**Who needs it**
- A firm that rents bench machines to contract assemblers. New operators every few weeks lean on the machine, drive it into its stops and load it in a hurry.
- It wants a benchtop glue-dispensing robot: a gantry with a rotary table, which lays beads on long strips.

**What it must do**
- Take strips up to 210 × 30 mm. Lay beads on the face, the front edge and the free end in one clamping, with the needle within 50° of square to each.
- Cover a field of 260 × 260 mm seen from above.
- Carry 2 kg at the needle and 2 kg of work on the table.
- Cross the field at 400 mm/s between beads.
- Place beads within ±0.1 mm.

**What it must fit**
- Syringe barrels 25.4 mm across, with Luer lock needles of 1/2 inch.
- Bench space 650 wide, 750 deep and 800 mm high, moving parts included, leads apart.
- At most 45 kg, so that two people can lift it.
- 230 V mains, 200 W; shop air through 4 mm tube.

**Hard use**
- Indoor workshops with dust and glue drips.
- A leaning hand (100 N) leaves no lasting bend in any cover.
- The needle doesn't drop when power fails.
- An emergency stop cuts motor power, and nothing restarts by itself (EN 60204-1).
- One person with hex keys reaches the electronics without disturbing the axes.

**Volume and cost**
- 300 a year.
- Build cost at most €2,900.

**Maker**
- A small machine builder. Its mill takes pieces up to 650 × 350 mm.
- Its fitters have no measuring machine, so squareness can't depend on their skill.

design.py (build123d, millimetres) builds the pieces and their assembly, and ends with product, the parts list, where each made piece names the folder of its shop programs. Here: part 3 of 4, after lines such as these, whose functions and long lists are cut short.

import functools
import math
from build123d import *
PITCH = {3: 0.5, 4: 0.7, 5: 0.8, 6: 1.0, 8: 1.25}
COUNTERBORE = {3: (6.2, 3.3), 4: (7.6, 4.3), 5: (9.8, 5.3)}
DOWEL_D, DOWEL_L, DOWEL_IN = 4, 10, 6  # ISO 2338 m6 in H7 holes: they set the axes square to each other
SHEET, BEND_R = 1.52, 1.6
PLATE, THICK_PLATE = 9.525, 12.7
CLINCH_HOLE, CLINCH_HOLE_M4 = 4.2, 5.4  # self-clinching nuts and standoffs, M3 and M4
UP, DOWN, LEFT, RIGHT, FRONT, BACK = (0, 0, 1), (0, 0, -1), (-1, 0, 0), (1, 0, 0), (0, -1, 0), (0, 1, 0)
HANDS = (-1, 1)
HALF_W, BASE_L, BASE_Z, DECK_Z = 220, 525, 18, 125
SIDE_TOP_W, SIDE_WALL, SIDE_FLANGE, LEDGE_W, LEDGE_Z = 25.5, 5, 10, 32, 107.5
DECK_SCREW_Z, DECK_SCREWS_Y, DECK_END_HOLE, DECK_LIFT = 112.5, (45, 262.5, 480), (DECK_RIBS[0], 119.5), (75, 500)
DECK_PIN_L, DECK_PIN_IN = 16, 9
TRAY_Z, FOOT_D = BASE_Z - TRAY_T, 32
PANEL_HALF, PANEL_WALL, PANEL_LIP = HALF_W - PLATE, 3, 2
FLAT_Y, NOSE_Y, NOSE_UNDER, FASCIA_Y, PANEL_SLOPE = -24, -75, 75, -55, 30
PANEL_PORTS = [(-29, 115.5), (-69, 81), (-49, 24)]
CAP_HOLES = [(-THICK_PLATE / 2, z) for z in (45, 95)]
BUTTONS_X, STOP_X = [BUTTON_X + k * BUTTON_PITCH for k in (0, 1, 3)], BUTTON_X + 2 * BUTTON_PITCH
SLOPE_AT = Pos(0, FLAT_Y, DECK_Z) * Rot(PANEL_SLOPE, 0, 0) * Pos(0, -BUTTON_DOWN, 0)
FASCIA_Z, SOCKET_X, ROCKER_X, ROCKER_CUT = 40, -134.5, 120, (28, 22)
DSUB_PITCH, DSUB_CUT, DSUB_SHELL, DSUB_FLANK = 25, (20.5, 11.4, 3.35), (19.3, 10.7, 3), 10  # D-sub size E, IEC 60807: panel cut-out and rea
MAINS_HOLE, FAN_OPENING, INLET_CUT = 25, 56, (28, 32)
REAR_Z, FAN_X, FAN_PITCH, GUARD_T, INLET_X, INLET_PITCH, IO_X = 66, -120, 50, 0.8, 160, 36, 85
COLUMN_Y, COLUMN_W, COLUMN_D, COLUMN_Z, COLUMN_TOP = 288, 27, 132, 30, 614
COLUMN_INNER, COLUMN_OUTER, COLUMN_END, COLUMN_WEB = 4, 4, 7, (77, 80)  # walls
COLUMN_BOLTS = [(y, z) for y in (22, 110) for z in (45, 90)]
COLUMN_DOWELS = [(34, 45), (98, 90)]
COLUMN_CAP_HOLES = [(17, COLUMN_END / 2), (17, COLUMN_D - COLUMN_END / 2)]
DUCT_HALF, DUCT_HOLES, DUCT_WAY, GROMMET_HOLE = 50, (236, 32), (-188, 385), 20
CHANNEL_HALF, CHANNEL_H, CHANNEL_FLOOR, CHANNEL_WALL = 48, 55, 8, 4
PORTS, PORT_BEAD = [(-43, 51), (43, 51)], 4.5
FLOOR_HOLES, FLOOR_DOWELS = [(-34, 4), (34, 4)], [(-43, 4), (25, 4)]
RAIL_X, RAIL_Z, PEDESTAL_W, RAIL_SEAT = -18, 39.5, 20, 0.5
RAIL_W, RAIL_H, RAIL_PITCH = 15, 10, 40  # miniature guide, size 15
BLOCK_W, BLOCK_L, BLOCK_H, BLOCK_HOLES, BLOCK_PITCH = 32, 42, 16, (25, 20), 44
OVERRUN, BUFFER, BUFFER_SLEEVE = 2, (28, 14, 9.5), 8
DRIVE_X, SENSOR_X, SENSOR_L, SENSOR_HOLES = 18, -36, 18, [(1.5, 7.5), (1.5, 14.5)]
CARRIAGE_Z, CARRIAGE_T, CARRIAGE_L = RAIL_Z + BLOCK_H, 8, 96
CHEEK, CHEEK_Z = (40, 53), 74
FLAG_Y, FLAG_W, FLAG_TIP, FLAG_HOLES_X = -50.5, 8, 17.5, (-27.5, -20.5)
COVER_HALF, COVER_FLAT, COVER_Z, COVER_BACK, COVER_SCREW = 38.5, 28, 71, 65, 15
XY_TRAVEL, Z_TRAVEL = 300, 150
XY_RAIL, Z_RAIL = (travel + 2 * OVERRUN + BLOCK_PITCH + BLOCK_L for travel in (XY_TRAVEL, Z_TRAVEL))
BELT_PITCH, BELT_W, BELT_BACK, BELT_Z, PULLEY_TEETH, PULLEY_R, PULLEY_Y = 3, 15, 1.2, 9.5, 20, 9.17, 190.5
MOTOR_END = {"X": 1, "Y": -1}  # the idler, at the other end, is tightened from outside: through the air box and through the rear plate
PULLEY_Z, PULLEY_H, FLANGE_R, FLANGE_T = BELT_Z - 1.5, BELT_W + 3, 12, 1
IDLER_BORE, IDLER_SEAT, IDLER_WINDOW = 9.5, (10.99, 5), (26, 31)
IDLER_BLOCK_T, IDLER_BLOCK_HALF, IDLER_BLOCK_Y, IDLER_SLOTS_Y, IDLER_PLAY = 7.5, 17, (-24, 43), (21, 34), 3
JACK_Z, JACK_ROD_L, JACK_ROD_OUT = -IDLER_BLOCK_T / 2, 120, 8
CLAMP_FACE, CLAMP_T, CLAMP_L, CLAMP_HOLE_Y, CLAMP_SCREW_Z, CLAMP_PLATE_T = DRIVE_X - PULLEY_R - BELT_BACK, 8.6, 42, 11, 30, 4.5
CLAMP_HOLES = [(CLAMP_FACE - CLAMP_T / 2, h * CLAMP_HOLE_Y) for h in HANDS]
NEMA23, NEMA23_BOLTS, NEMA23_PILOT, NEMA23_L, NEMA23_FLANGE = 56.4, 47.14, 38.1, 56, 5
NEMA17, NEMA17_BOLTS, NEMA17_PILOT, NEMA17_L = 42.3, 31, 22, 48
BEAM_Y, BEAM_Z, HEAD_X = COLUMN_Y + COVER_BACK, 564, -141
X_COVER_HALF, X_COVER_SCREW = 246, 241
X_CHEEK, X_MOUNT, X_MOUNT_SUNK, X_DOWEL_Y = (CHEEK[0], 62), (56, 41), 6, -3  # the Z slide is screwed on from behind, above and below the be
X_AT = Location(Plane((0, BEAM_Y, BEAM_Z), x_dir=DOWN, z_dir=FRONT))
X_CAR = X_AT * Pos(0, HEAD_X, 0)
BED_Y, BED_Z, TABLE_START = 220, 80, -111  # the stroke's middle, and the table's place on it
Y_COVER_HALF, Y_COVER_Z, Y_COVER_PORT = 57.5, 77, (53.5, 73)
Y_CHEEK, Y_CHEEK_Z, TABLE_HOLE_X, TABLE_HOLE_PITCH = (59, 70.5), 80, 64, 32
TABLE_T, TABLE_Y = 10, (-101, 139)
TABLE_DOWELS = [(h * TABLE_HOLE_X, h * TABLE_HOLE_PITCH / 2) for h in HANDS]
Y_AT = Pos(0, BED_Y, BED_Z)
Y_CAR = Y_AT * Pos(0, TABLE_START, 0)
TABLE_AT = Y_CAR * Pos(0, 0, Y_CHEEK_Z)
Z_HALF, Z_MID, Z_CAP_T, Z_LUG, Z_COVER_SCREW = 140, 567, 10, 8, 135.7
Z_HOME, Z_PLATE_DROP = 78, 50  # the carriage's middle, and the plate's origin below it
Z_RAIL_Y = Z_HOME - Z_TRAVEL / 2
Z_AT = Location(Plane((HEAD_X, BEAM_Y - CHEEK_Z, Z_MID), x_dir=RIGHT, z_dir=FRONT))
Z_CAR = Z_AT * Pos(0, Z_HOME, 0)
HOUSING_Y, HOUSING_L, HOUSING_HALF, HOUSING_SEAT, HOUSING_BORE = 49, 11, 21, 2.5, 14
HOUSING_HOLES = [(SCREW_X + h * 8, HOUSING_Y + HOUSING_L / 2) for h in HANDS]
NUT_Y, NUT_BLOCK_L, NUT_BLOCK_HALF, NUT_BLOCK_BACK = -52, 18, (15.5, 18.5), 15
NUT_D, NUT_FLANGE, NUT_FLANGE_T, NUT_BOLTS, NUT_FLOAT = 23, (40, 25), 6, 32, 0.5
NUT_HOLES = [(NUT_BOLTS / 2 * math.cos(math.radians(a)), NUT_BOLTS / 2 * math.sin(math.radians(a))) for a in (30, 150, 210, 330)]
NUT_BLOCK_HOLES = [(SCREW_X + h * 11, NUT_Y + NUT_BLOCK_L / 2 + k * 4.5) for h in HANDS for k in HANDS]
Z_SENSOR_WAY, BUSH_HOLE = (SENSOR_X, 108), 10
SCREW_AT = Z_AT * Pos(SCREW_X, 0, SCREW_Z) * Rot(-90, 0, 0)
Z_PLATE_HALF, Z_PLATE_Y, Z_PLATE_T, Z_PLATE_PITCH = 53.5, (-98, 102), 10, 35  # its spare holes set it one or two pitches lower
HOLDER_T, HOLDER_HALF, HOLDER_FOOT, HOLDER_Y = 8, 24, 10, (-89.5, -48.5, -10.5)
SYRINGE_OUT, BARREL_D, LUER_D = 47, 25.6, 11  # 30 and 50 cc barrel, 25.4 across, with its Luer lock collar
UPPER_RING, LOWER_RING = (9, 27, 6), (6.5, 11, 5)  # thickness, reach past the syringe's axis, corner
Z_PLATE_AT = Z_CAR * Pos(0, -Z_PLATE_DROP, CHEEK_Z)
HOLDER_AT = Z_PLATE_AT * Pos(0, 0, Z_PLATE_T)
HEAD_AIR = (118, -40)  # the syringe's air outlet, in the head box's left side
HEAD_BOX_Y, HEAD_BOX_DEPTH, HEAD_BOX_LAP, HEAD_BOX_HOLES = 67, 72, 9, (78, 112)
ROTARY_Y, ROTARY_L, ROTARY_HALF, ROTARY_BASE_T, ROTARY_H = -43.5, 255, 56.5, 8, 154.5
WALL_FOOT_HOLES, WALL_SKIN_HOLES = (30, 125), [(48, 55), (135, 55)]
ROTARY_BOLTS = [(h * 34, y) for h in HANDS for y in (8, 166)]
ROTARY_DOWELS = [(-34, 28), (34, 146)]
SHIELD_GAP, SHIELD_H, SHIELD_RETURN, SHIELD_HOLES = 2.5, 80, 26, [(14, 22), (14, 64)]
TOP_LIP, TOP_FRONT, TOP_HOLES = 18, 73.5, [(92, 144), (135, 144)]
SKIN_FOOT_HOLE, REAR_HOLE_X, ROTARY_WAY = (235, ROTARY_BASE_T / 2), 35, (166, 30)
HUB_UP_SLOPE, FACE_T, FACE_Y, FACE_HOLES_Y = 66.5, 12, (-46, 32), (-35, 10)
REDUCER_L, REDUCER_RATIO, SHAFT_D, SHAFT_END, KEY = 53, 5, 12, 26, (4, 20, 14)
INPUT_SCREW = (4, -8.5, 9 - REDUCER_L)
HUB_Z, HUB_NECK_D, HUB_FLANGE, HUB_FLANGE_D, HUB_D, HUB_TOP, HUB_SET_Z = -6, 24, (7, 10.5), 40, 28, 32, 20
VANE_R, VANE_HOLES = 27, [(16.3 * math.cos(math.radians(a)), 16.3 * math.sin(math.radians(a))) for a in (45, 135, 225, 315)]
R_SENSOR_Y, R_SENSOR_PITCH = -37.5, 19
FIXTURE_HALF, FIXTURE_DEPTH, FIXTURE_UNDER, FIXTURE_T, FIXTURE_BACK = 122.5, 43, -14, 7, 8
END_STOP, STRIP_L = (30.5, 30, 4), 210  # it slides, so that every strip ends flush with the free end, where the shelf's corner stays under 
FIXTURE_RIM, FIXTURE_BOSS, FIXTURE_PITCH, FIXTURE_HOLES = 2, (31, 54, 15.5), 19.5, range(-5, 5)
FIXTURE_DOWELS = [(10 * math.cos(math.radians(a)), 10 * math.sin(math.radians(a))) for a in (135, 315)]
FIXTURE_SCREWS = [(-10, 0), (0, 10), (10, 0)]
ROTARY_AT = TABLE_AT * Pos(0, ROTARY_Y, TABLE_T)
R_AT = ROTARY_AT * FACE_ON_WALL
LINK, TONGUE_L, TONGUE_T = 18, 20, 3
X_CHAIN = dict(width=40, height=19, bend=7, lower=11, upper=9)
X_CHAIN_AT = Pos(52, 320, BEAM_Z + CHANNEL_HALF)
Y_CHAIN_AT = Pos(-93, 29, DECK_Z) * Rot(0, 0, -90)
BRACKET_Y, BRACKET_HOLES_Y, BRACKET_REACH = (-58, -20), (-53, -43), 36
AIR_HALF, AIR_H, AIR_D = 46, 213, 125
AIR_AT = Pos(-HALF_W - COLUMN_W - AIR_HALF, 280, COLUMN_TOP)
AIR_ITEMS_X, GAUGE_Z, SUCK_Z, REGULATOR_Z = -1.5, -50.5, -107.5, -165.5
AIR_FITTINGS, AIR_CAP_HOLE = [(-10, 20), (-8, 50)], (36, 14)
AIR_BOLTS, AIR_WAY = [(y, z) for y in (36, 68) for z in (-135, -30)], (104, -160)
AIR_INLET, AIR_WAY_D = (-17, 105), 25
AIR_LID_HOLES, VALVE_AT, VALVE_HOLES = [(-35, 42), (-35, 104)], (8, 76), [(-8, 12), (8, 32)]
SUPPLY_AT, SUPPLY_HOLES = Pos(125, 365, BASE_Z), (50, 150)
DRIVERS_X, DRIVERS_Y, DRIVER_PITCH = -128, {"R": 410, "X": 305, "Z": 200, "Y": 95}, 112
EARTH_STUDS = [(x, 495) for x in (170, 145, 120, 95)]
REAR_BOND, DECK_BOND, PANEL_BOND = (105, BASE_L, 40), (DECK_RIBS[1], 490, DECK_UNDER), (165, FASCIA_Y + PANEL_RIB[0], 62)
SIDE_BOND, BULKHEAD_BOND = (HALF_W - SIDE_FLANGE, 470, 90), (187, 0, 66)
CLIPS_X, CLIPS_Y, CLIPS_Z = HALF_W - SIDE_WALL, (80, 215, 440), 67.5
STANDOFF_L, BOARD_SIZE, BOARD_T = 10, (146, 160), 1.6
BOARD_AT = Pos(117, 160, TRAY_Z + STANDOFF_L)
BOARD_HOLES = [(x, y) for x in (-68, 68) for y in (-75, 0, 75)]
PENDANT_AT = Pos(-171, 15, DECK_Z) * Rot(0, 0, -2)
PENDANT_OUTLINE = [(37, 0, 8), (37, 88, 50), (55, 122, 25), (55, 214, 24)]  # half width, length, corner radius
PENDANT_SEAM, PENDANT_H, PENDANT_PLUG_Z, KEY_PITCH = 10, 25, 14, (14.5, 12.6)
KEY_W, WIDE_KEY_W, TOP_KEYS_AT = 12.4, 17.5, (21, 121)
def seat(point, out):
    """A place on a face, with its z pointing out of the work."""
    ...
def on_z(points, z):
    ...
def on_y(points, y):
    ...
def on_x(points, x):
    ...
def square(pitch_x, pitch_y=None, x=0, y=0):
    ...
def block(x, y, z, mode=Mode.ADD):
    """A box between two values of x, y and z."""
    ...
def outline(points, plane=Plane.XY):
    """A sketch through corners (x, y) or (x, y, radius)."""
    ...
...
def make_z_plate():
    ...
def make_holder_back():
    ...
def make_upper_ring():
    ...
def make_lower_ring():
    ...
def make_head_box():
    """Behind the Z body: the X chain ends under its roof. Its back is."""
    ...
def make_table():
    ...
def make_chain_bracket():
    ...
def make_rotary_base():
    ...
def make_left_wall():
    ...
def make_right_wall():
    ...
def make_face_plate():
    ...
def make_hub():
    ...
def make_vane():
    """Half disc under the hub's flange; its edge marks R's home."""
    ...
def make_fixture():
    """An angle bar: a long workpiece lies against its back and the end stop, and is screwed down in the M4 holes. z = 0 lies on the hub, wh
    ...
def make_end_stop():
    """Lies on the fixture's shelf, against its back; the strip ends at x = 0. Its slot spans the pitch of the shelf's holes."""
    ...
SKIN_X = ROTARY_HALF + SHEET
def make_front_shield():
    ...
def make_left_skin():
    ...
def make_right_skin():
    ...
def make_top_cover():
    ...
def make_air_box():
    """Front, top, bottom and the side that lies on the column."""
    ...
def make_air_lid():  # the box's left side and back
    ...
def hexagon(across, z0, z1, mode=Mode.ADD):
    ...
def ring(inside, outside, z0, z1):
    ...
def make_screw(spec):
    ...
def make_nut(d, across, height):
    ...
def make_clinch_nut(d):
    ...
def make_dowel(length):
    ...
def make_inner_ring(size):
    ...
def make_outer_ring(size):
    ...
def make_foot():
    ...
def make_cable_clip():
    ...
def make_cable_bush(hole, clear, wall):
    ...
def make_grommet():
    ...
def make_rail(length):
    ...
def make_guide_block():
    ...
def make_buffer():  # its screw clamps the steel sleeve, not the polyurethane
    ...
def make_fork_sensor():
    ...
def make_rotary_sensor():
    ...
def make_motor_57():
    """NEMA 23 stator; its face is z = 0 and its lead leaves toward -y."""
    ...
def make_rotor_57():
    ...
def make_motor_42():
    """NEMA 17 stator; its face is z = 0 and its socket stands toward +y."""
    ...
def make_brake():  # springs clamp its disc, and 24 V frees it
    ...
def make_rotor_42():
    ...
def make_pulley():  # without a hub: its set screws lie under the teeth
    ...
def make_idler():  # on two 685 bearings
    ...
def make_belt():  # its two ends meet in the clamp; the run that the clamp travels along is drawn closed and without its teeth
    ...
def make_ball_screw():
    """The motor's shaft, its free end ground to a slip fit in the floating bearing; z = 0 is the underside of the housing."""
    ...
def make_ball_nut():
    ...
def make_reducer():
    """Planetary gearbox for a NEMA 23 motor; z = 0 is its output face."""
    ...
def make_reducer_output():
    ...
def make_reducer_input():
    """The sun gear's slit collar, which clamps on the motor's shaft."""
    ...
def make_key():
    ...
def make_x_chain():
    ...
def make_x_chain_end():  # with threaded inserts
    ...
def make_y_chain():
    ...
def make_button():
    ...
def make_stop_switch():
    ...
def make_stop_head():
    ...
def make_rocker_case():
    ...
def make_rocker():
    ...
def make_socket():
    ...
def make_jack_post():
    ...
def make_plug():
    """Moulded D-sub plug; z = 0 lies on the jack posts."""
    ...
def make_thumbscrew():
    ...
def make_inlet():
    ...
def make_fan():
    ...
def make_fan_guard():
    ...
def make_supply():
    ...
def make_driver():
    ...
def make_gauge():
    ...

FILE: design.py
def make_dial():
    with BuildPart() as dial:
        add(ring(2, 35, 1, 1.6))
        with BuildSketch(Plane.XY.offset(1.6)):
            with PolarLocations(15, 21, start_angle=-45, angular_range=270, endpoint=True):
                Rectangle(2, 0.4)
            with PolarLocations(14, 6, start_angle=-45, angular_range=270, endpoint=True):
                Rectangle(4, 0.7)
        extrude(amount=-0.3, mode=Mode.SUBTRACT)
    return dial.part


def make_pointer():
    with BuildPart() as pointer:
        add(rod((4, 1.8, 3.4)))
        extrude(outline([(-7, -1.5), (14, -0.3), (14, 0.3), (-7, 1.5)], Plane.XY.offset(2.4)), 0.5)
        drill(1, 1.2, [(0, 0, 1.8)], DOWN)
    return pointer.part


REGULATOR_PORTS = {"in": (-13, 11), "gauge": (0, 11), "ejector": (13, 11), "out": (9.5, -4.5), "steady": (-9.5, -4.5)}
EJECTOR_PORTS = {"supply": (6, 0), "vacuum": (-6, 0)}
VALVE_PORTS = {"P": 10, "A": 22, "R": 34}


def push_in_ports(points, out):
    put(ring(4, 9, 0, 5), points, out)
    drill(4, 4, points, out)


def make_regulator():
    with BuildPart() as regulator:
        with BuildSketch(Plane.XY.offset(-SHEET)):
            RectangleRounded(40, 40, 4)
        extrude(amount=SHEET - 38)
        add(rod((30, -SHEET, 8)))
        push_in_ports(on_z(REGULATOR_PORTS.values(), -38), DOWN)
    return regulator.part


def make_regulator_knob():
    with BuildPart() as knob:
        add(turned([(0, 8), (27.5, 8), (27.5, 16), (26, 36), (23, 39), (19, 39), (19, 38.5), (0, 38.5)]))
        with BuildSketch(Plane.XY.offset(18)):
            with PolarLocations(13.6, 20):
                Circle(1)
        extrude(amount=21, mode=Mode.SUBTRACT)
    return knob.part


def make_ejector():  # venturi with a needle valve
    with BuildPart() as ejector:
        block((-12, 12), (-10, 10), (-38, -SHEET))
        add(rod((12, -SHEET, 4), (4, 4, 10)))
        block((-2, 2), (1.4, 2), (4, 10), Mode.SUBTRACT)
        push_in_ports(on_z(EJECTOR_PORTS.values(), -38), DOWN)
        drill(5, 6, [(0, -10, -25)], FRONT)
    return ejector.part


def make_suck_back_knob():
    with BuildPart() as knob:
        add(turned([(3.94, 4.3), (16.5, 4.3), (16.5, 11), (15, 12), (0, 12), (0, 10), (3.94, 10)]))
        block((-1.6, 1.6), (1.38, 2.2), (4.3, 10))
        with BuildSketch(Plane.XY.offset(5)):
            with PolarLocations(8.4, 18):
                Circle(0.6)
        extrude(amount=7, mode=Mode.SUBTRACT)
    return knob.part


def make_valve():
    with BuildPart() as valve:
        block((-13.5, 13.5), (4, 40), (0, 18))
        block((-11, 11), (-28, 4), (0, 20))
        push_in_ports([(0, y, 18) for y in VALVE_PORTS.values()], UP)
        drill(3, 6, on_z(VALVE_HOLES, 0), DOWN)
    return valve.part


def make_fitting():
    with BuildPart() as fitting:
        hexagon(12, 0, 4)
        add(rod((10, -11, 0), (10.5, 4, 7), (7, 7, 8), (10.5, 8, 9.5)))
        drill(4.1, 20.5, [(0, 0, 9.5)])
    return fitting.part


def make_air_coupler():
    with BuildPart() as coupler:
        add(rod((8, 0, 2), (13, 2, 12), (11, 12, 14), (14, 14, 22), (9, 22, 30)))
        hexagon(13, 5, 11)
        drill(4, 30, [(0, 0, 30)])
    return coupler.part


# ================================================================ bought: teach pendant
PENDANT_KEYS = [((k - 1.5) * KEY_PITCH[0], 28 + row * KEY_PITCH[1]) for k in range(4) for row in range(7)] + [(h * TOP_KEYS_AT[0], TOP_KEYS_AT[1]) for h in HANDS]
PENDANT_SCREEN, PENDANT_RECESS = (0, 164, 61, 47), 3


def pendant_shell(z0, z1, edge_z, radius):
    extrude(outline(both_sides(PENDANT_OUTLINE), Plane.XY.offset(z0)), z1 - z0)
    fillet(edges().filter_by_position(Axis.Z, edge_z, edge_z), radius)
    block((-16.5, 16.5), (0, PENDANT_RECESS), (PENDANT_PLUG_Z - 8, PENDANT_PLUG_Z + 8), Mode.SUBTRACT)
    extrude(d_shape(DSUB_CUT, Plane((0, PENDANT_RECESS, PENDANT_PLUG_Z), RIGHT, FRONT)), -9, mode=Mode.SUBTRACT)


def make_pendant_back():
    with BuildPart() as shell:
        pendant_shell(0, PENDANT_SEAM, 0, 5)
    return shell.part


def make_pendant_front():
    with BuildPart() as shell:
        pendant_shell(PENDANT_SEAM, PENDANT_H, PENDANT_H, 5)
        drill(3, 6, [(h * DSUB_PITCH / 2, PENDANT_RECESS, PENDANT_PLUG_Z) for h in HANDS], FRONT)
        window(PENDANT_SCREEN[2:], 2, 1.5, [(*PENDANT_SCREEN[:2], PENDANT_H)])
    return shell.part


def make_pendant_screen():
    with BuildPart() as screen:
        with BuildSketch(Plane.XY.offset(PENDANT_H - 1.5)):
            with Locations(PENDANT_SCREEN[:2]):
                RectangleRounded(*PENDANT_SCREEN[2:], 2)
        extrude(amount=1)
    return screen.part


def make_pendant_key(width):
    with BuildPart() as key:
        with BuildSketch():
            RectangleRounded(width, 9.6, 1.5)
        extrude(amount=1)
    return key.part


# ================================================================ where the fasteners sit
HOME, SIDES = Location(), {-1: "Left", 1: "Right"}
SLIDES = {"X": X_AT, "Y": Y_AT, "Z": Z_AT}
CARS = {"X": X_CAR, "Y": Y_CAR, "Z": Z_CAR}
RAILS = {"X": (XY_RAIL, 0), "Y": (XY_RAIL, 0), "Z": (Z_RAIL, Z_RAIL_Y)}
HOMES = {"X": -XY_TRAVEL / 2, "Y": -XY_TRAVEL / 2, "Z": Z_HOME}
MOTOR_AT = {a: SLIDES[a] * Pos(DRIVE_X, MOTOR_END[a] * PULLEY_Y, 0) * Rot(0, 0, turn) for a, turn in (("X", 0), ("Y", -90))}
IDLER_AT = {a: SLIDES[a] * Pos(DRIVE_X, -MOTOR_END[a] * PULLEY_Y, 0) * Rot(0, 0, 90 - 90 * MOTOR_END[a]) for a in "XY"}
HOUSING_AT, NUT_AT = SCREW_AT * Pos(0, 0, HOUSING_Y), SCREW_AT * Pos(0, 0, Z_HOME + NUT_Y)
Z_MOTOR_AT = HOUSING_AT * Pos(0, 0, HOUSING_L) * Rot(0, 180, 0)
REDUCER_AT = R_AT * Pos(0, 0, -FACE_T)
R_MOTOR_AT = REDUCER_AT * Pos(0, 0, -REDUCER_L) * Rot(0, 0, 180)
FIXTURE_AT = R_AT * Pos(0, 0, HUB_TOP)
FACING, FACING_BACK = Rot(90, 0, 0), Rot(90, 180, 0)
REAR_Y = BASE_L + PLATE
SOCKET_AT = [Pos(SOCKET_X, FASCIA_Y, FASCIA_Z) * FACING, Pos(IO_X, REAR_Y, REAR_Z) * FACING_BACK, PENDANT_AT * Pos(0, PENDANT_RECESS, PENDANT_PLUG_Z) * FACING]
PLUG_AT = [SOCKET_AT[k] * Pos(0, 0, 6) for k in (0, 2)]
Y_JACK_AT = Pos(DRIVE_X, REAR_Y, BED_Z + JACK_Z) * FACING_BACK
ROCKER_AT, INLET_AT = Pos(ROCKER_X, FASCIA_Y, FASCIA_Z) * FACING, Pos(INLET_X, REAR_Y, REAR_Z) * FACING_BACK
FAN_AT = Pos(FAN_X, BASE_L - GUARD_T, REAR_Z) * FACING
STOP_AT = SLOPE_AT * Pos(STOP_X, 0, 0.5)
GAUGE_AT, EJECTOR_AT, REGULATOR_AT = (AIR_AT * Pos(AIR_ITEMS_X, 0, z) * FACING for z in (GAUGE_Z, SUCK_Z, REGULATOR_Z))
AIR_VALVE_AT = AIR_AT * Pos(*VALVE_AT, SHEET - AIR_H)
FITTING_AT = [*(AIR_AT * Pos(*p) for p in AIR_FITTINGS), Z_AT * seat((-CHANNEL_HALF - SHEET, *HEAD_AIR), LEFT), AIR_AT * seat((*AIR_INLET, -AIR_H), DOWN)]
LUGS = {**{f"stud {k}": Pos(*p, BASE_Z) for k, p in enumerate(EARTH_STUDS, 1)}, "rear": seat(REAR_BOND, FRONT), "deck": seat(DECK_BOND, DOWN),
        "panel": seat(PANEL_BOND, BACK), "side": seat(SIDE_BOND, LEFT), "bulkhead": seat(BULKHEAD_BOND, BACK)}
COUPLER_AT = seat((-242, 330, 653), (1, 0, -0.25))
CAP, BUTTON, SUNK, SET = "ISO4762 M", "ISO7380 M", "ISO10642 M", "ISO4026 M"
# Set screws, and all screws of the slides and the rotary unit, go in with medium thread locker.
# The belt clamps' screws take 1 N m. Each belt is set to 40 N a run, X by its jack screw and Y by the nut on its rod; then the idler block is locked.
SCREWS, DOWELS = {}, {}


def fasten(name, spec, body, place, points, out=UP):
    """Adds screws to the set of that name; points and out are given in the frame place."""
    SCREWS.setdefault(name, (spec, body, []))[2].extend(place * seat(p, out) for p in points)


def pin(host, body, place, points, out=UP):
    """Adds dowels that are pressed into the piece host."""
    DOWELS.setdefault(host, (body, []))[1].extend(place * seat(p, out) * Pos(0, 0, -DOWEL_IN) for p in points)


for h in HANDS:
    pin(f"{SIDES[h]} side", "frame", COLUMN_AT[h], on_x(COLUMN_DOWELS, 0), (h, 0, 0))
    pin("Beam", "frame", X_AT, on_y(FLOOR_DOWELS, h * HALF_W), (0, h, 0))
    for y, out in ((0, FRONT), (BASE_L, BACK)):
        pin(f"{SIDES[h]} side", "frame", HOME, on_y([SIDE_DOWELS[h > 0]], y), out)
for y, out in ((0, FRONT), (BASE_L, BACK)):
    pin("Y bed", "frame", HOME, on_y(BED_DOWELS, y), out)
pin("X carriage", "x carriage", X_CAR, on_z(Z_MOUNT_DOWELS, CHEEK_Z))
pin("Y carriage", "table", TABLE_AT, on_z(TABLE_DOWELS, 0))
pin("Table", "table", ROTARY_AT, on_z(ROTARY_DOWELS, 0))
pin("Hub", "fixture", FIXTURE_AT, on_z(FIXTURE_DOWELS, 0))

for end, y, out, lengths in (("front", -THICK_PLATE, FRONT, (25, 20)), ("rear", REAR_Y, BACK, (20, 16))):
    for name, d, length, points in zip(("side", "bed"), (5, 4), lengths, (SIDE_SCREWS, BED_SCREWS)):
        fasten(f"{end} {name}", f"{CAP}{d}x{length}", "frame", HOME, on_y(points, y), out)
for h in HANDS:
    fasten(f"{SIDES[h]} deck", CAP + "4x30", "frame", HOME, [(h * (HALF_W - COUNTERBORE[4][1]), y, DECK_SCREW_Z) for y in DECK_SCREWS_Y], (h, 0, 0))
    fasten(f"{SIDES[h]} deck end", CAP + "3x16", "frame", HOME, on_y([DECK_END_SCREWS[h > 0]], REAR_Y), BACK)
for y, out in ((-SHEET, FRONT), (BASE_L + SHEET, BACK)):
    fasten("Y end plates", BUTTON + "4x10", "frame", Pos(0, y, BED_Z), on_y(PORTS, 0), out)
    fasten("Y cover", BUTTON + "3x8", "frame", Pos(0, y, BED_Z), [(h * Y_COVER_PORT[0], 0, Y_COVER_PORT[1]) for h in HANDS], out)

for h in HANDS:
    out = (h, 0, 0)
    fasten("corner caps", BUTTON + "4x20", "frame", HOME, on_x(PANEL_PORTS + CAP_HOLES, h * HALF_W), out)
    fasten(f"{SIDES[h]} column", CAP + "6x12", "frame", COLUMN_AT[h], on_x(COLUMN_BOLTS, h * COLUMN_INNER), out)
    fasten(f"{SIDES[h]} beam end", CAP + "4x12", "frame", COLUMN_AT[h], on_x(BEAM_SCREWS, h * COLUMN_INNER), out)
    fasten("column caps", BUTTON + "3x8", "frame", COLUMN_AT[h], [(h * x, y, COLUMN_TOP + SHEET) for x, y in COLUMN_CAP_HOLES])
    fasten("Z cap ports", CAP + "4x16", "x carriage", Z_AT, on_y(PORTS, h * (Z_HALF + Z_CAP_T - COUNTERBORE[4][1])), (0, h, 0))
    fasten("Z cap floor", BUTTON + "4x16", "x carriage", Z_AT, on_y(FLOOR_HOLES, h * (Z_HALF + Z_CAP_T)), (0, h, 0))
    fasten("head box", BUTTON + "3x6", "x carriage", Z_AT, [(h * (CHANNEL_HALF + SHEET), y, CHANNEL_FLOOR / 2) for y in HEAD_BOX_HOLES], out)
    fasten("face plate", SUNK + "5x20", "table", ROTARY_AT, on_x(FACE_SCREWS, h * ROTARY_HALF), out)
    fasten("rotary skins", BUTTON + "3x6", "table", ROTARY_AT, on_x(SHIELD_HOLES + TOP_HOLES + WALL_SKIN_HOLES + [SKIN_FOOT_HOLE], h * SKIN_X), out)
    fasten("air lid", BUTTON + "3x6", "frame", AIR_AT, on_z(AIR_LID_HOLES, (h - 1) * AIR_H / 2), (0, 0, h))
for axis, fixed, moving in (("X", "frame", "x carriage"), ("Y", "frame", "table"), ("Z", "x carriage", "z carriage")):
    slide, car, top = SLIDES[axis], CARS[axis], CARRIAGE_Z + CARRIAGE_T
    fasten(f"{axis} rail", CAP + "3x10", fixed, slide, on_z(rail_holes(*RAILS[axis]), RAIL_Z + RAIL_H - 4.5))
    fasten(f"{axis} buffers", BUTTON + "4x16", fixed, slide, on_z(buffer_holes(*RAILS[axis]), RAIL_Z + BUFFER[2]))
    fasten(f"{axis} sensor", CAP + "3x8", fixed, slide, on_z(sensor_holes(HOMES[axis]), CHANNEL_FLOOR + 3))
    fasten(f"{axis} blocks", CAP + "3x8", moving, car, on_z(BLOCK_SCREWS, top - COUNTERBORE[3][1]))
    fasten(f"{axis} flag", BUTTON + "3x8", moving, car, on_z(FLAG_SCREWS, CARRIAGE_Z - SHEET), DOWN)
    fasten(f"{axis} drive", CAP + "4x10", moving, car, on_z(NUT_BLOCK_HOLES if axis == "Z" else CLAMP_HOLES, top - COUNTERBORE[4][1]))
    if axis != "Z":
        fasten(f"{axis} motor", CAP + "4x12", fixed, slide, on_z(motor_screws(axis), -NEMA23_FLANGE), DOWN)
        fasten(f"{axis} idler block", CAP + "4x14", fixed, slide, on_z(idler_screws(axis), -IDLER_BLOCK_T), DOWN)
        fasten(f"{axis} axle", CAP + "3x6", fixed, IDLER_AT[axis], [(0, 0, PULLEY_Z + PULLEY_H + 0.5)])
        fasten(f"{axis} clamp", CAP + "4x12", moving, car, [(CLAMP_FACE + BELT_BACK + CLAMP_PLATE_T, h * CLAMP_HOLE_Y, CLAMP_SCREW_Z) for h in HANDS], RIGHT)
        for x, y in ((1, 0), (0, 1)):
            fasten(f"{axis} pulley", SET + "4x4", f"{axis.lower()} rotor", MOTOR_AT[axis], [(7.5 * x, 7.5 * y, PULLEY_Z + PULLEY_H / 2)], (x, y, 0))
fasten("X tension", CAP + "4x20", "frame", X_AT, [(DRIVE_X, -HALF_W - COLUMN_INNER, JACK_Z)], FRONT)
fasten("X cover", BUTTON + "3x12", "frame", X_AT, on_z(square(2 * COVER_SCREW, 2 * X_COVER_SCREW), COVER_Z))
fasten("duct", BUTTON + "4x8", "frame", DUCT_AT, on_y(square(*(2 * v for v in DUCT_HOLES)), SHEET), BACK)
fasten("Z slide", CAP + "4x20", "x carriage", X_CAR, on_z(Z_MOUNT_SCREWS, CARRIAGE_Z + X_MOUNT_SUNK), DOWN)
fasten("Z housing", SUNK + "4x16", "x carriage", Z_AT, on_z(HOUSING_HOLES, 0), DOWN)
fasten("Z motor", CAP + "3x12", "x carriage", HOUSING_AT, on_z(square(NEMA17_BOLTS), COUNTERBORE[3][1]), DOWN)
fasten("Z cover", BUTTON + "3x12", "x carriage", Z_AT, on_z(square(2 * COVER_SCREW, 2 * Z_COVER_SCREW), COVER_Z))
fasten("ball nut", CAP + "4x16", "z carriage", NUT_AT, on_z(NUT_HOLES, -NUT_FLANGE_T), DOWN)
fasten("Z plate", CAP + "5x16", "z carriage", Z_PLATE_AT, on_z(Z_PLATE_SCREWS, Z_PLATE_T - COUNTERBORE[5][1]))
fasten("holder", CAP + "4x12", "z carriage", HOLDER_AT, on_z(HOLDER_SCREWS, HOLDER_T - COUNTERBORE[4][1]))
fasten("upper ring", SUNK + "3x16", "z carriage", HOLDER_AT, on_y(UPPER_RING_SCREWS, HOLDER_Y[2] + UPPER_RING[0]), BACK)
fasten("lower ring", SUNK + "3x12", "z carriage", HOLDER_AT, on_y(LOWER_RING_SCREWS, HOLDER_Y[0] - LOWER_RING[0]), FRONT)
fasten("barrel", SET + "4x12", "z carriage", HOLDER_AT, [(0, HOLDER_Y[2] + UPPER_RING[0] / 2, SYRINGE_OUT + UPPER_RING[1])])
fasten("luer", SET + "4x5", "z carriage", HOLDER_AT, [(0, HOLDER_Y[0] - LOWER_RING[0] / 2, SYRINGE_OUT + LOWER_RING[1])])
fasten("X chain fixed", BUTTON + "3x8", "frame", Pos(0, 0, TONGUE_T), X_CHAIN_FIXED)
fasten("X chain moving", BUTTON + "3x5", "x carriage", HOME, X_CHAIN_MOVING)
fasten("Y chain fixed", BUTTON + "3x8", "frame", Pos(0, 0, TONGUE_T), Y_CHAIN_FIXED)
fasten("Y chain moving", BUTTON + "3x6", "table", Pos(0, 0, TONGUE_T), Y_CHAIN_MOVING)
fasten("table", CAP + "5x16", "table", TABLE_AT, on_z(TABLE_SCREWS, TABLE_T - COUNTERBORE[5][1]))
fasten("chain bracket", BUTTON + "3x8", "table", TABLE_AT, [(-Y_CHEEK[1] - SHEET, y, TABLE_T / 2) for y in BRACKET_HOLES_Y], LEFT)
fasten("rotary base", CAP + "5x16", "table", ROTARY_AT, on_z(ROTARY_BOLTS, ROTARY_BASE_T))
fasten("walls", SUNK + "5x16", "table", ROTARY_AT, on_z(WALL_FOOT_SCREWS, 0), DOWN)
fasten("rotary skins", BUTTON + "3x6", "table", ROTARY_AT, [(h * REAR_HOLE_X, ROTARY_L + SHEET, ROTARY_BASE_T / 2) for h in HANDS], BACK)
fasten("reducer", CAP + "4x16", "table", R_AT, on_z(square(NEMA23_BOLTS), -COUNTERBORE[4][1]))
fasten("reducer input", CAP + "4x12", "r rotor", REDUCER_AT, [INPUT_SCREW], RIGHT)
fasten("R motor", CAP + "4x12", "table", R_MOTOR_AT, on_z(square(NEMA23_BOLTS), -NEMA23_FLANGE), DOWN)
fasten("R sensor", BUTTON + "3x8", "table", R_AT, on_z(R_SENSOR_SCREWS, 3))
fasten("vane", BUTTON + "3x5", "fixture", R_AT, on_z(VANE_HOLES, HUB_FLANGE[0] - SHEET), DOWN)
fasten("hub", SET + "4x6", "fixture", R_AT, [(0, -SHAFT_D / 2 - 7.5, HUB_SET_Z)], FRONT)
fasten("fixture", CAP + "4x10", "fixture", FIXTURE_AT, on_z(FIXTURE_SCREWS, FIXTURE_BACK - COUNTERBORE[4][1]))
fasten("end stop", BUTTON + "4x10", "fixture", FIXTURE_AT, [(FIXTURE_HOLES[0] * FIXTURE_PITCH, FIXTURE_UNDER + FIXTURE_T + END_STOP[2], FIXTURE_DEPTH / 2)], BACK)
fasten("air box", BUTTON + "4x6", "frame", AIR_AT, on_x(AIR_BOLTS, AIR_HALF - SHEET), LEFT)
fasten("air box top", BUTTON + "3x6", "frame", AIR_AT, [(*AIR_CAP_HOLE, SHEET)])
fasten("valve", BUTTON + "3x6", "frame", AIR_VALVE_AT, on_z(VALVE_HOLES, -SHEET), DOWN)
fasten("fan", CAP + "4x35", "frame", FAN_AT, on_z(square(FAN_PITCH), 25))
fasten("inlet", BUTTON + "3x8", "frame", INLET_AT, [(h * INLET_PITCH / 2, 0, 3) for h in HANDS])
fasten("supply", BUTTON + "4x5", "frame", HOME, on_z(SUPPLY_SCREWS, TRAY_Z), DOWN)
fasten("drivers", BUTTON + "4x8", "frame", HOME, on_z(DRIVER_SCREWS, BASE_Z + 3))
fasten("board", BUTTON + "3x6", "frame", BOARD_AT, on_z(BOARD_HOLES, BOARD_T))
for name, place in LUGS.items():
    fasten(f"earth {name}", BUTTON + "4x6", "frame", place, [(0, 0, 1.3)])
fasten("tray", BUTTON + "4x10", "frame", HOME, on_z(TRAY_SCREWS, TRAY_Z), DOWN)


def screws(spec):
    return [place * make_screw(spec) for kind, _, places in SCREWS.values() if kind == spec for place in places]


def screw_name(spec):
    return {CAP: "Cap", BUTTON: "Button", SUNK: "Countersunk", SET: "Set"}[spec[:spec.index("M") + 1]] + " screw " + spec.split()[1]


def screw_copies(name):
    """The copies' names of one set of screws."""
    spec, _, places = SCREWS[name]
    earlier = list(SCREWS)[:list(SCREWS).index(name)]
    before = sum(len(SCREWS[other][2]) for other in earlier if SCREWS[other][0] == spec)
    return [f"{screw_name(spec)}-{before + k + 1}" for k in range(len(places))]


def dowel_copies(host):
    before = sum(len(DOWELS[other][1]) for other in list(DOWELS)[:list(DOWELS).index(host)])
    return [f"Dowel-{before + k + 1}" for k in range(len(DOWELS[host][1]))]


def each(piece, places):
    return [place * piece for place in places]


if __name__ == "__main__":
    guide_block, motor_57, rotor_57, long_rail = make_guide_block(), make_motor_57(), make_rotor_57(), make_rail(XY_RAIL)
    blocks = {a: [CARS[a] * Pos(RAIL_X, h * BLOCK_PITCH / 2, RAIL_Z) for h in HANDS] for a in "XYZ"}
    idlers = [IDLER_AT[a] * Pos(0, 0, PULLEY_Z) for a in "XY"]
    idler_bearings = [place * Pos(0, 0, z) for place in idlers for z in (0, PULLEY_H - IDLER_SEAT[1])]
    floating_bearing = SCREW_AT * Pos(0, 0, -Z_HALF - 6.5)
    under_panel = Pos(0, 0, -PANEL_WALL) * Rot(180, 0, 0)
    under_sheet = Pos(0, 0, -SHEET) * Rot(180, 0, 0)
    clinch_nuts = [AIR_AT * seat((*p, (h - 1) * AIR_H / 2 - 2 * h * SHEET), (0, 0, -h)) for h in HANDS for p in AIR_LID_HOLES]
    clinch_nuts += [AIR_AT * Pos(*AIR_CAP_HOLE) * under_sheet, *(Pos(*p) * under_sheet for p in Y_CHAIN_MOVING)]
    buffers = [SLIDES[a] * Pos(*p, RAIL_Z) for a in "XYZ" for p in buffer_holes(*RAILS[a])]
    grommets = [Pos(*DUCT_WAY, BEAM_Z + DUCT_HALF), ROTARY_AT * seat((-SKIN_X, *ROTARY_WAY), LEFT), AIR_AT * seat((AIR_HALF, *AIR_WAY), RIGHT)]
    bushes = [place * seat((*p, 0), DOWN) for place, p in ((X_AT, SENSOR_WAY), (Y_AT, SENSOR_WAY), (Z_AT, Z_SENSOR_WAY))]
    assembly = Compound(children=[
        Pos(-HALF_W, 0, 0) * make_left_side(),  # Left side-1
        Pos(HALF_W, 0, 0) * make_right_side(),  # Right side-1
        HOME * make_left_deck(),  # Left deck-1
        HOME * make_right_deck(),  # Right deck-1
        HOME * make_bulkhead(),  # Bulkhead-1
        *each(make_dowel(DECK_PIN_L), [seat(p, BACK) for p in on_y(DECK_PINS, -DECK_PIN_IN)]),  # Deck pin
        Pos(0, BASE_L, 0) * make_rear_plate(),  # Rear plate-1
        HOME * make_front_panel(),  # Front panel-1
        *each(make_corner_cap(), [Pos(h * (HALF_W - PLATE / 2), 0, 0) for h in HANDS]),  # Corner cap
        HOME * make_tray(),  # Tray-1
        *each(make_foot(), [Pos(*p, BASE_Z) for p in FEET]),  # Foot
        COLUMN_AT[-1] * make_left_column(),  # Left column-1
        COLUMN_AT[1] * make_right_column(),  # Right column-1
        COLUMN_AT[-1] * Pos(0, 0, COLUMN_TOP) * make_left_column_cap(),  # Left column cap-1
        COLUMN_AT[1] * Pos(0, 0, COLUMN_TOP) * make_right_column_cap(),  # Right column cap-1
        DUCT_AT * make_duct(),  # Duct-1
        X_AT * make_beam(),  # Beam-1
        X_AT * make_x_cover(),  # X cover-1
        X_CAR * make_x_carriage(),  # X carriage-1
        Y_AT * make_y_bed(),  # Y bed-1
        Pos(0, 0, BED_Z) * make_y_cover(),  # Y cover-1
        *each(make_y_end_plate(), [Pos(0, y, BED_Z) for y in (0, BASE_L + SHEET)]),  # Y end plate
        Y_CAR * make_y_carriage(),  # Y carriage-1
        Z_AT * make_z_body(),  # Z body-1
        Z_AT * make_z_cover(),  # Z cover-1
        Z_AT * Pos(0, Z_HALF, 0) * make_top_cap(),  # Top cap-1
        Z_AT * Pos(0, -Z_HALF, 0) * make_bottom_cap(),  # Bottom cap-1
        Z_AT * make_head_box(),  # Head box-1
        Z_CAR * make_z_carriage(),  # Z carriage-1
        X_AT * Pos(RAIL_X, 0, RAIL_Z) * long_rail,  # X rail-1
        Y_AT * Pos(RAIL_X, 0, RAIL_Z) * long_rail,  # Y rail-1
        Z_AT * Pos(RAIL_X, Z_RAIL_Y, RAIL_Z) * make_rail(Z_RAIL),  # Z rail-1
        *each(guide_block, blocks["X"]),  # X block
        *each(guide_block, blocks["Y"]),  # Y block
        *each(guide_block, blocks["Z"]),  # Z block
        *each(make_buffer(), buffers),  # Buffer
        *each(ring(4.3, BUFFER_SLEEVE, 0, BUFFER[2]), buffers),  # Buffer sleeve
        *each(make_fork_sensor(), [SLIDES[a] * Pos(SENSOR_X, HOMES[a] + FLAG_Y, CHANNEL_FLOOR) for a in "XYZ"]),  # Home sensor
        *each(make_flag(), [CARS[a] * Pos(0, FLAG_Y, 0) for a in "XYZ"]),  # Flag
        MOTOR_AT["X"] * motor_57,  # X motor-1
        MOTOR_AT["X"] * rotor_57,  # X rotor-1
        MOTOR_AT["Y"] * motor_57,  # Y motor-1
        MOTOR_AT["Y"] * rotor_57,  # Y rotor-1
        *each(make_pulley(), [MOTOR_AT[a] * Pos(0, 0, PULLEY_Z) for a in "XY"]),  # Pulley
        *each(make_belt(), [SLIDES[a] * Pos(DRIVE_X, 0, BELT_Z) for a in "XY"]),  # Belt
        *each(make_belt_clamp(), [X_CAR, Y_CAR]),  # Belt clamp
        *each(make_clamp_plate(), [X_CAR, Y_CAR]),  # Clamp plate
        *each(make_idler_block(), [IDLER_AT[a] * Pos(0, 0, -IDLER_BLOCK_T) for a in "XY"]),  # Idler block
        Y_JACK_AT * Pos(0, 0, JACK_ROD_OUT) * rod((4, -JACK_ROD_L, 0)),  # Tension rod-1
        Y_JACK_AT * make_nut(4, 7, 5),  # Tension nut-1
        *each(make_idler_axle(), IDLER_AT.values()),  # Idler axle
        *each(make_idler(), idlers),  # Idler
        *each(make_inner_ring("685"), idler_bearings),  # Idler bearing inner ring
        *each(make_outer_ring("685"), idler_bearings),  # Idler bearing outer ring
        *each(ring(5.2, 7, IDLER_SEAT[1], PULLEY_H - IDLER_SEAT[1]), idlers),  # Idler spacer
        *each(ring(3.2, 7, 0, 0.5), [place * Pos(0, 0, PULLEY_H) for place in idlers]),  # Axle washer
        HOUSING_AT * make_screw_housing(),  # Screw housing-1
        HOUSING_AT * make_ball_screw(),  # Ball screw-1
        floating_bearing * make_inner_ring("626"),  # Floating bearing inner ring-1
        floating_bearing * make_outer_ring("626"),  # Floating bearing outer ring-1
        Z_MOTOR_AT * make_motor_42(),  # Z motor-1
        Z_MOTOR_AT * make_rotor_42(),  # Z rotor-1
        Z_MOTOR_AT * make_brake(),  # Z brake-1
        NUT_AT * make_ball_nut(),  # Ball nut-1
        NUT_AT * make_nut_block(),  # Nut block-1
        Z_PLATE_AT * make_z_plate(),  # Z plate-1
        HOLDER_AT * make_holder_back(),  # Holder back-1
        HOLDER_AT * Pos(0, HOLDER_Y[2], 0) * make_upper_ring(),  # Upper ring-1
        HOLDER_AT * Pos(0, HOLDER_Y[0], 0) * make_lower_ring(),  # Lower ring-1
        TABLE_AT * make_table(),  # Table-1
        TABLE_AT * make_chain_bracket(),  # Chain bracket-1
        ROTARY_AT * make_rotary_base(),  # Rotary base-1
        ROTARY_AT * Pos(-ROTARY_HALF, 0, 0) * make_left_wall(),  # Left wall-1
        ROTARY_AT * Pos(ROTARY_HALF, 0, 0) * make_right_wall(),  # Right wall-1
        ROTARY_AT * make_front_shield(),  # Front shield-1
        ROTARY_AT * Pos(-ROTARY_HALF - SHEET / 2, 0, 0) * make_left_skin(),  # Left skin-1
        ROTARY_AT * Pos(ROTARY_HALF + SHEET / 2, 0, 0) * make_right_skin(),  # Right skin-1
        ROTARY_AT * make_top_cover(),  # Top cover-1
        R_AT * make_face_plate(),  # Face plate-1
        REDUCER_AT * make_reducer(),  # Reducer-1
        REDUCER_AT * make_reducer_input(),  # Reducer input-1
        REDUCER_AT * make_reducer_output(),  # Reducer output-1
        R_MOTOR_AT * motor_57,  # R motor-1
        R_MOTOR_AT * rotor_57,  # R rotor-1
        R_AT * Pos(0, 2.5 - SHAFT_D / 2, KEY[2]) * make_key(),  # Key-1
        R_AT * make_hub(),  # Hub-1
        R_AT * Pos(0, 0, HUB_FLANGE[0]) * make_vane(),  # Vane-1
        R_AT * Pos(0, R_SENSOR_Y, 0) * make_rotary_sensor(),  # Rotary sensor-1
        FIXTURE_AT * make_fixture(),  # Fixture-1
        FIXTURE_AT * Pos(FIXTURE_HALF - STRIP_L, 0, 0) * make_end_stop(),  # End stop-1
        X_CHAIN_AT * make_x_chain(),  # X chain-1
        X_CHAIN_AT * make_x_chain_end(),  # X chain end-1
        Y_CHAIN_AT * make_y_chain(),  # Y chain-1
        *each(make_grommet(), grommets),  # Grommet
        *each(make_cable_bush(BUSH_HOLE, 7, CHANNEL_FLOOR), bushes),  # Cable bush
        seat((ROCKER_X, 0, FASCIA_Z), BACK) * make_cable_bush(MAINS_HOLE, 20, THICK_PLATE),  # Mains bush-1
        AIR_AT * make_air_box(),  # Air box-1
        AIR_AT * make_air_lid(),  # Air lid-1
        *each(make_clinch_nut(3), clinch_nuts),  # Clinch nut
        *each(make_clinch_nut(4), [seat((*p, TRAY_Z), DOWN) for p in DRIVER_SCREWS + EARTH_STUDS]),  # Tray nut
        GAUGE_AT * make_gauge(),  # Gauge-1
        GAUGE_AT * make_dial(),  # Gauge dial-1
        GAUGE_AT * Rot(0, 0, 222) * make_pointer(),  # Gauge pointer-1
        GAUGE_AT * rod((35, 4, 5)),  # Gauge glass-1
        GAUGE_AT * under_sheet * make_nut(40, 44, 4),  # Gauge nut-1
        REGULATOR_AT * make_regulator(),  # Regulator-1
        REGULATOR_AT * make_regulator_knob(),  # Regulator knob-1
        REGULATOR_AT * turned([(30, 0), (37, 0), (36, 6), (34, 7), (30, 7)]),  # Regulator nut-1
        EJECTOR_AT * make_ejector(),  # Ejector-1
        EJECTOR_AT * make_nut(12, 14, 3),  # Ejector nut-1
        EJECTOR_AT * make_suck_back_knob(),  # Suck back knob-1
        EJECTOR_AT * seat((0, -10, -25), FRONT) * rod((5, -4, 0), (8, 0, 3), (7, 3, 12)),  # Silencer-1
        AIR_VALVE_AT * make_valve(),  # Solenoid valve-1
        *each(make_fitting(), FITTING_AT),  # Air fitting
        *each(make_nut(10, 13, 3), [place * under_sheet for place in FITTING_AT]),  # Fitting nut
        COUPLER_AT * make_air_coupler(),  # Air coupler-1
        *each(make_button(), [SLOPE_AT * Pos(x, 0, 0) for x in BUTTONS_X]),  # Push button
        *each(make_nut(19, 22, 3), [SLOPE_AT * Pos(x, 0, 0) * under_panel for x in BUTTONS_X]),  # Push button nut
        STOP_AT * make_stop_switch(),  # Stop switch-1
        STOP_AT * make_stop_head(),  # Stop head-1
        STOP_AT * ring(16.2, 36, -0.5, 0),  # Stop disc-1
        SLOPE_AT * Pos(STOP_X, 0, 0) * under_panel * make_nut(16, 19, 3),  # Stop nut-1
        ROCKER_AT * make_rocker_case(),  # Mains switch-1
        ROCKER_AT * make_rocker(),  # Mains rocker-1
        *each(make_socket(), SOCKET_AT),  # Socket
        *each(make_jack_post(), [place * Pos(h * DSUB_PITCH / 2, 0, 1) for place in SOCKET_AT for h in HANDS]),  # Jack post
        *each(make_plug(), PLUG_AT),  # Plug
        *each(make_thumbscrew(), [place * Pos(h * DSUB_PITCH / 2, 0, 9) for place in PLUG_AT for h in HANDS]),  # Thumbscrew
        INLET_AT * make_inlet(),  # Mains inlet-1
        FAN_AT * make_fan(),  # Fan-1
        FAN_AT * make_fan_guard(),  # Fan guard-1
        SUPPLY_AT * make_supply(),  # Power supply-1
        *each(make_driver(), [Pos(DRIVERS_X, DRIVERS_Y[a], BASE_Z) for a in "XYZR"]),  # Stepper driver

        *each(ring(3, CLINCH_HOLE, 0, STANDOFF_L), [Pos(*p, TRAY_Z) for p in STANDOFFS]),  # Standoff
        BOARD_AT * make_motion_board(),  # Motion board-1
        *each(ring(4.3, 8, 0, 0.5), LUGS.values()),  # Toothed washer
        *each(ring(4.3, 9, 0.5, 1.3), LUGS.values()),  # Earth lug
        *each(make_cable_clip(), [Pos(CLIPS_X, y, CLIPS_Z) * Rot(0, -90, 0) for y in CLIPS_Y]),  # Cable clip
        PENDANT_AT * make_pendant_back(),  # Pendant back-1
        PENDANT_AT * make_pendant_front(),  # Pendant front-1
        PENDANT_AT * make_pendant_screen(),  # Pendant screen-1
        *each(make_pendant_key(KEY_W), [PENDANT_AT * Pos(*p, PENDANT_H) for p in PENDANT_KEYS]),  # Pendant key
        PENDANT_AT * Pos(0, TOP_KEYS_AT[1], PENDANT_H) * make_pendant_key(WIDE_KEY_W),  # Pendant wide key-1
        *each(make_dowel(DOWEL_L), [place for _, places in DOWELS.values() for place in places]),  # Dowel
        *screws("ISO10642 M3x12"),  # Countersunk screw M3x12
        *screws("ISO10642 M3x16"),  # Countersunk screw M3x16
        *screws("ISO10642 M4x16"),  # Countersunk screw M4x16
        *screws("ISO10642 M5x16"),  # Countersunk screw M5x16
        *screws("ISO10642 M5x20"),  # Countersunk screw M5x20
        *screws("ISO4026 M4x4"),  # Set screw M4x4
        *screws("ISO4026 M4x5"),  # Set screw M4x5
        *screws("ISO4026 M4x6"),  # Set screw M4x6
        *screws("ISO4026 M4x12"),  # Set screw M4x12
        *screws("ISO4762 M3x6"),  # Cap screw M3x6
        *screws("ISO4762 M3x8"),  # Cap screw M3x8
        *screws("ISO4762 M3x10"),  # Cap screw M3x10
        *screws("ISO4762 M3x12"),  # Cap screw M3x12
        *screws("ISO4762 M3x16"),  # Cap screw M3x16
        *screws("ISO4762 M4x10"),  # Cap screw M4x10
        *screws("ISO4762 M4x12"),  # Cap screw M4x12
        *screws("ISO4762 M4x14"),  # Cap screw M4x14
        *screws("ISO4762 M4x16"),  # Cap screw M4x16
        *screws("ISO4762 M4x20"),  # Cap screw M4x20
        *screws("ISO4762 M4x30"),  # Cap screw M4x30
        *screws("ISO4762 M4x35"),  # Cap screw M4x35
        *screws("ISO4762 M5x16"),  # Cap screw M5x16
        *screws("ISO4762 M5x20"),  # Cap screw M5x20
        *screws("ISO4762 M5x25"),  # Cap screw M5x25
        *screws("ISO4762 M6x12"),  # Cap screw M6x12
        *screws("ISO7380 M3x5"),  # Button screw M3x5
        *screws("ISO7380 M3x6"),  # Button screw M3x6
        *screws("ISO7380 M3x8"),  # Button screw M3x8
        *screws("ISO7380 M3x12"),  # Button screw M3x12
        *screws("ISO7380 M4x5"),  # Button screw M4x5
        *screws("ISO7380 M4x6"),  # Button screw M4x6
        *screws("ISO7380 M4x8"),  # Button screw M4x8
        *screws("ISO7380 M4x10"),  # Button screw M4x10
        *screws("ISO7380 M4x16"),  # Button screw M4x16
        *screws("ISO7380 M4x20"),  # Button screw M4x20
    ])

    # ============================================================ pieces
    AL, EXTRUDED, AL_SHEET, STAINLESS = "aluminium 6061-T6", "aluminium 6063-T6", "aluminium 5052-H32", "stainless steel 304"
    CLEAR_ANODISED, WHITE, BLACK, ORANGE = "aluminium", "#eef0ec paint", "black plastic", "#f07a28 plastic"
    made = [
        (EXTRUDED, CLEAR_ANODISED, "Left side, Right side, Left deck, Right deck, Front panel, Left column, Right column, Beam, Y bed, Z body, Y cover, Z cover"),
        (AL, CLEAR_ANODISED, "Bulkhead, Rear plate, X carriage, Y carriage, Z carriage, Belt clamp, Clamp plate, Idler block, "
                             "Screw housing, Nut block, Z plate, Holder back, Upper ring, Lower ring, Table, Rotary base, Left wall, Right wall, Face plate, Fixture"),
        (AL, "#9da3a3 paint", "Corner cap"),
        (AL, "#80878b paint", "Top cap, Bottom cap"),
        (AL_SHEET, WHITE, "Front shield, Left skin, Right skin, Top cover"),
        (AL_SHEET, "#c9cdcc paint", "Duct, Head box, Chain bracket"),
        (AL_SHEET, "#c3d2dc paint", "Air box, Air lid"),
        (STAINLESS, "stainless steel", "Left column cap, Right column cap, X cover, Y end plate, End stop, Vane"),
        ("stainless steel 303", "stainless steel", "Hub"),
        ("alloy steel 42CrMo4", "blackened steel", "Idler axle"),
        ("structural steel S355", "zinc steel", "Flag"),
        ("galvanised steel DX51D", "zinc steel", "Tray"),
        ("FR4", "green plastic", "Motion board")]
    pieces = {name: {"folder": name.lower().replace(" ", "_"), "material": material, "finish": finish} for material, finish, names in made for name in names.split(", ")}

    def thread(d, points, out, depth, male=False, pitch=None):
        return [{"male": male, "d": d, "pitch": pitch or PITCH[d], "from": list(p), "to": [v - depth * w for v, w in zip(p, out)]} for p in points]

    def outside(d, pitch, top, length):
        return thread(d, [(0, 0, top)], UP, length, True, pitch)

    def inside(d, pitch, height):
        return thread(d, [(0, 0, height)], UP, height, False, pitch)

    def buy(name, sold_as, finish, material, grams, threads=None):
        pieces[name] = {"bought": sold_as, "finish": finish, "material": material, "grams": grams, **({"threads": threads} if threads else {})}

    for spec, _, _ in SCREWS.values():
        pieces[screw_name(spec)] = {"bought": spec, "finish": "stainless steel"}
    for name, size in (("Idler", "685"), ("Floating", "626")):
        for side in ("inner", "outer"):
            pieces[f"{name} bearing {side} ring"] = {"bought": f"BEARING {size}"}
    standard = {"Axle washer": "ISO7089 M3", "Dowel": f"ISO2338 {DOWEL_D}x{DOWEL_L}", "Deck pin": f"ISO2338 {DOWEL_D}x{DECK_PIN_L}", "Tension rod": f"ROD M4x{JACK_ROD_L}",
                "Tension nut": "ISO10511 M4", "Tray nut": "CLINCH M4", "Clinch nut": "CLINCH M3", "Standoff": f"STANDOFF M3x{STANDOFF_L}"}
    pieces |= {name: {"bought": spec} for name, spec in standard.items()}
    for axis in "XYZ":
        guide = f"linear guide MGN15C, rail {RAILS[axis][0]} mm with two blocks"
        buy(f"{axis} rail", guide, "steel", "steel", round(1.06 * RAILS[axis][0]))
        buy(f"{axis} block", guide, "steel", "steel", 59, thread(3, on_z(square(*BLOCK_HOLES), BLOCK_H), UP, 4.5))
    for axis in "XYR":
        stepper = "stepper motor NEMA 23, 57 x 56 mm, 1.2 N m, 3 A, 24 V"
        buy(f"{axis} motor", stepper, "black paint", "steel", 480)
        buy(f"{axis} rotor", stepper, "steel", "steel", 220)
    screw_motor = ("ball screw stepper motor NEMA 17, 42 x 48 mm, 0.5 N m, 1.7 A, 24 V, with thrust bearings, screw 1010 C7 x 207 mm, preloaded flanged nut, "
                   "and power-off brake 0.5 N m, 24 V 4 W")
    reducer = "planetary reducer for NEMA 23, 5:1, 10 N m, backlash 3 arcmin, keyed 12 mm shaft, with output bearings and seal"  # 0.05 each way at the fixture's ends
    gauge, regulator, stop = "panel pressure gauge 40 mm, 0 to 1 MPa", "air regulator AR2000, 0.05 to 0.85 MPa", "emergency stop switch 16 mm, twist release, two closed contacts, 24 V 3 A"
    rocker, lead, pendant = "mains rocker switch KCD4, two poles, 250 V 16 A", "pendant lead with moulded D-sub 9 plugs", "teach pendant with display and keypad, RS232, 5 V 1 W"
    wide_chain = "drag chain 15 x 35, R40, 27 links with end brackets"
    buy("Z motor", screw_motor, "black paint", "steel", 260, thread(3, on_z(square(NEMA17_BOLTS), 0), UP, 5))
    buy("Z rotor", screw_motor, "steel", "steel", 120)
    buy("Z brake", screw_motor, "blackened steel", "steel", 200)
    buy("Reducer", reducer, "black paint", "steel", 650, thread(4, on_z(square(NEMA23_BOLTS), 0), UP, 10) + thread(4, on_z(square(NEMA23_BOLTS), -REDUCER_L), DOWN, 10))
    buy("Reducer input", reducer, "steel", "steel", 50, thread(4, [(-0.5, *INPUT_SCREW[1:])], RIGHT, 9))
    buy("Reducer output", reducer, "steel", "steel", 140)
    buy("Key", "parallel key DIN 6885 A 4 x 4 x 20", "steel", "steel", 2.4)
    buy("Ball screw", screw_motor, "steel", "steel", 110)
    buy("Ball nut", screw_motor, "steel", "steel", 75)
    buy("Pulley", "timing pulley HTD 3M, 20 teeth, without hub, for a 15 mm belt, bore 8", "aluminium", "aluminium", 10,
        thread(4, [(PULLEY_R, 0, PULLEY_H / 2)], RIGHT, 5) + thread(4, [(0, PULLEY_R, PULLEY_H / 2)], BACK, 5))
    buy("Idler", "toothed idler pulley HTD 3M, 20 teeth, for a 15 mm belt, bored for two 685 bearings", "aluminium", "aluminium", 8)
    buy("Belt", "timing belt HTD 3M, 15 wide, glass cord, open-ended, cut to 822", "black rubber", "rubber", 30)
    buy("Idler spacer", "spacer sleeve 5.2 x 7 x 8", "steel", "steel", 1.1)
    buffer = "polyurethane end buffer, 95 Shore A, on a steel sleeve, for a 15 mm guide rail"
    buy("Buffer", buffer, "black rubber", "rubber", 3.7)
    buy("Buffer sleeve", buffer, "zinc steel", "steel", 2.7)
    buy("Cable clip", "self-adhesive cable clip 16 x 16", BLACK, "PA6", 0.9)
    buy("Home sensor", "slotted photo sensor EE-SX674, NPN, 24 V 35 mA", BLACK, "PBT", 4)
    buy("Rotary sensor", "slotted photo sensor EE-SX672, NPN, 24 V 35 mA", BLACK, "PBT", 4)
    buy("X chain", wide_chain, BLACK, "PA6", 120)
    buy("X chain end", wide_chain, BLACK, "PA6", 4, thread(3, on_z(chain_holes(X_CHAIN, "upper"), chain_top(X_CHAIN)), UP, TONGUE_T))
    buy("Y chain", "drag chain 11 x 21, R29, 27 links with end brackets", BLACK, "PA6", 75)
    buy("Grommet", "rubber cable grommet for a 20 mm hole", "black rubber", "rubber", 1)
    buy("Cable bush", "rubber cable grommet for a 10 mm hole in an 8 mm wall", "black rubber", "rubber", 0.5)
    buy("Mains bush", "rubber cable grommet for a 25 mm hole in a 12.7 mm wall", "black rubber", "rubber", 3.5)
    buy("Toothed washer", "toothed lock washer DIN 6798 A M4", "zinc steel", "steel", 0.14)
    buy("Foot", "rubber machine foot 32 x 18 with M8 stud", "black rubber", "rubber", 25, outside(8, 1.25, SIDE_FLANGE, SIDE_FLANGE))
    buy("Gauge", gauge, "chrome", "steel", 55, outside(40, 1.5, 0, 10))
    buy("Gauge dial", gauge, "#dfe5ea paint", "aluminium", 1.5)
    buy("Gauge pointer", gauge, "black paint", "aluminium", 0.2)
    buy("Gauge glass", gauge, "clear", "glass", 2.5)
    buy("Gauge nut", "panel nut M40 x 1.5", "zinc steel", "steel", 13, inside(40, 1.5, 4))
    buy("Regulator", regulator, "aluminium", "aluminium", 150, outside(30, 1.5, 8, 9))
    buy("Regulator knob", regulator, "#8d8c86 plastic", "POM", 10)
    buy("Regulator nut", "panel ring nut M30 x 1.5", "#7f807c plastic", "POM", 3, inside(30, 1.5, 7))
    buy("Ejector", "vacuum ejector with needle valve, for suck-back", "aluminium", "aluminium", 45, outside(12, 1, 4, 5) + thread(5, [(0, -10, -25)], FRONT, 6))
    buy("Ejector nut", "panel nut M12 x 1", "blackened steel", "steel", 1.5, inside(12, 1, 3))
    buy("Suck back knob", "push-on knob 16.5 mm for a flatted 4 mm spindle", BLACK, "ABS", 1.5)
    buy("Silencer", "sintered air silencer M5", "brass", "brass", 4, outside(5, 0.8, 0, 4))
    buy("Solenoid valve", "solenoid valve, 3/2 way, normally closed, 4 mm push-in ports, 24 V 2.5 W", "aluminium", "aluminium", 95, thread(3, on_z(VALVE_HOLES, 0), DOWN, 6))
    buy("Air fitting", "bulkhead push-in fitting for 4 mm tube", "nickel", "brass", 10, outside(10, 1, 0, 11))
    buy("Fitting nut", "panel nut M10 x 1", "nickel", "brass", 2, inside(10, 1, 3))
    buy("Air coupler", "self-sealing quick coupler for 4 mm tube", "#dcdcd4 plastic", "POM", 4)
    buy("Push button", "metal push button switch 19 mm, momentary, 24 V 1 A", "chrome", "stainless steel", 20, outside(19, 1, 0, 16))
    buy("Push button nut", "panel nut M19 x 1", "nickel", "brass", 3, inside(19, 1, 3))
    buy("Stop switch", stop, BLACK, "PA6", 14, outside(16, 1, 0, 14))
    buy("Stop head", stop, "#c8202c plastic", "PC", 6)
    buy("Stop disc", "yellow legend washer 36 mm for a 16 mm stop button", "#f2c60f plastic", "PC", 0.5)
    buy("Stop nut", "panel nut M16 x 1", "zinc steel", "steel", 2.5, inside(16, 1, 3))
    buy("Mains switch", rocker, BLACK, "PA6", 12)
    buy("Mains rocker", rocker, "#a8161e plastic", "PC", 2)
    buy("Socket", "D-sub 9 panel socket", "nickel", "steel", 6)
    buy("Jack post", "D-sub jack post M3", "nickel", "brass", 0.8, outside(3, 0.5, 0, 5) + thread(3, [(0, 0, 5)], UP, 4.2))
    buy("Plug", lead, ORANGE, "PVC", 18)
    buy("Thumbscrew", "D-sub thumbscrew M3 with moulded grip", ORANGE, "steel", 2, outside(3, 0.5, -8.5, 4))
    buy("Mains inlet", "mains inlet IEC C14 with fuse T3.15 A, 250 V", BLACK, "PA6", 22)
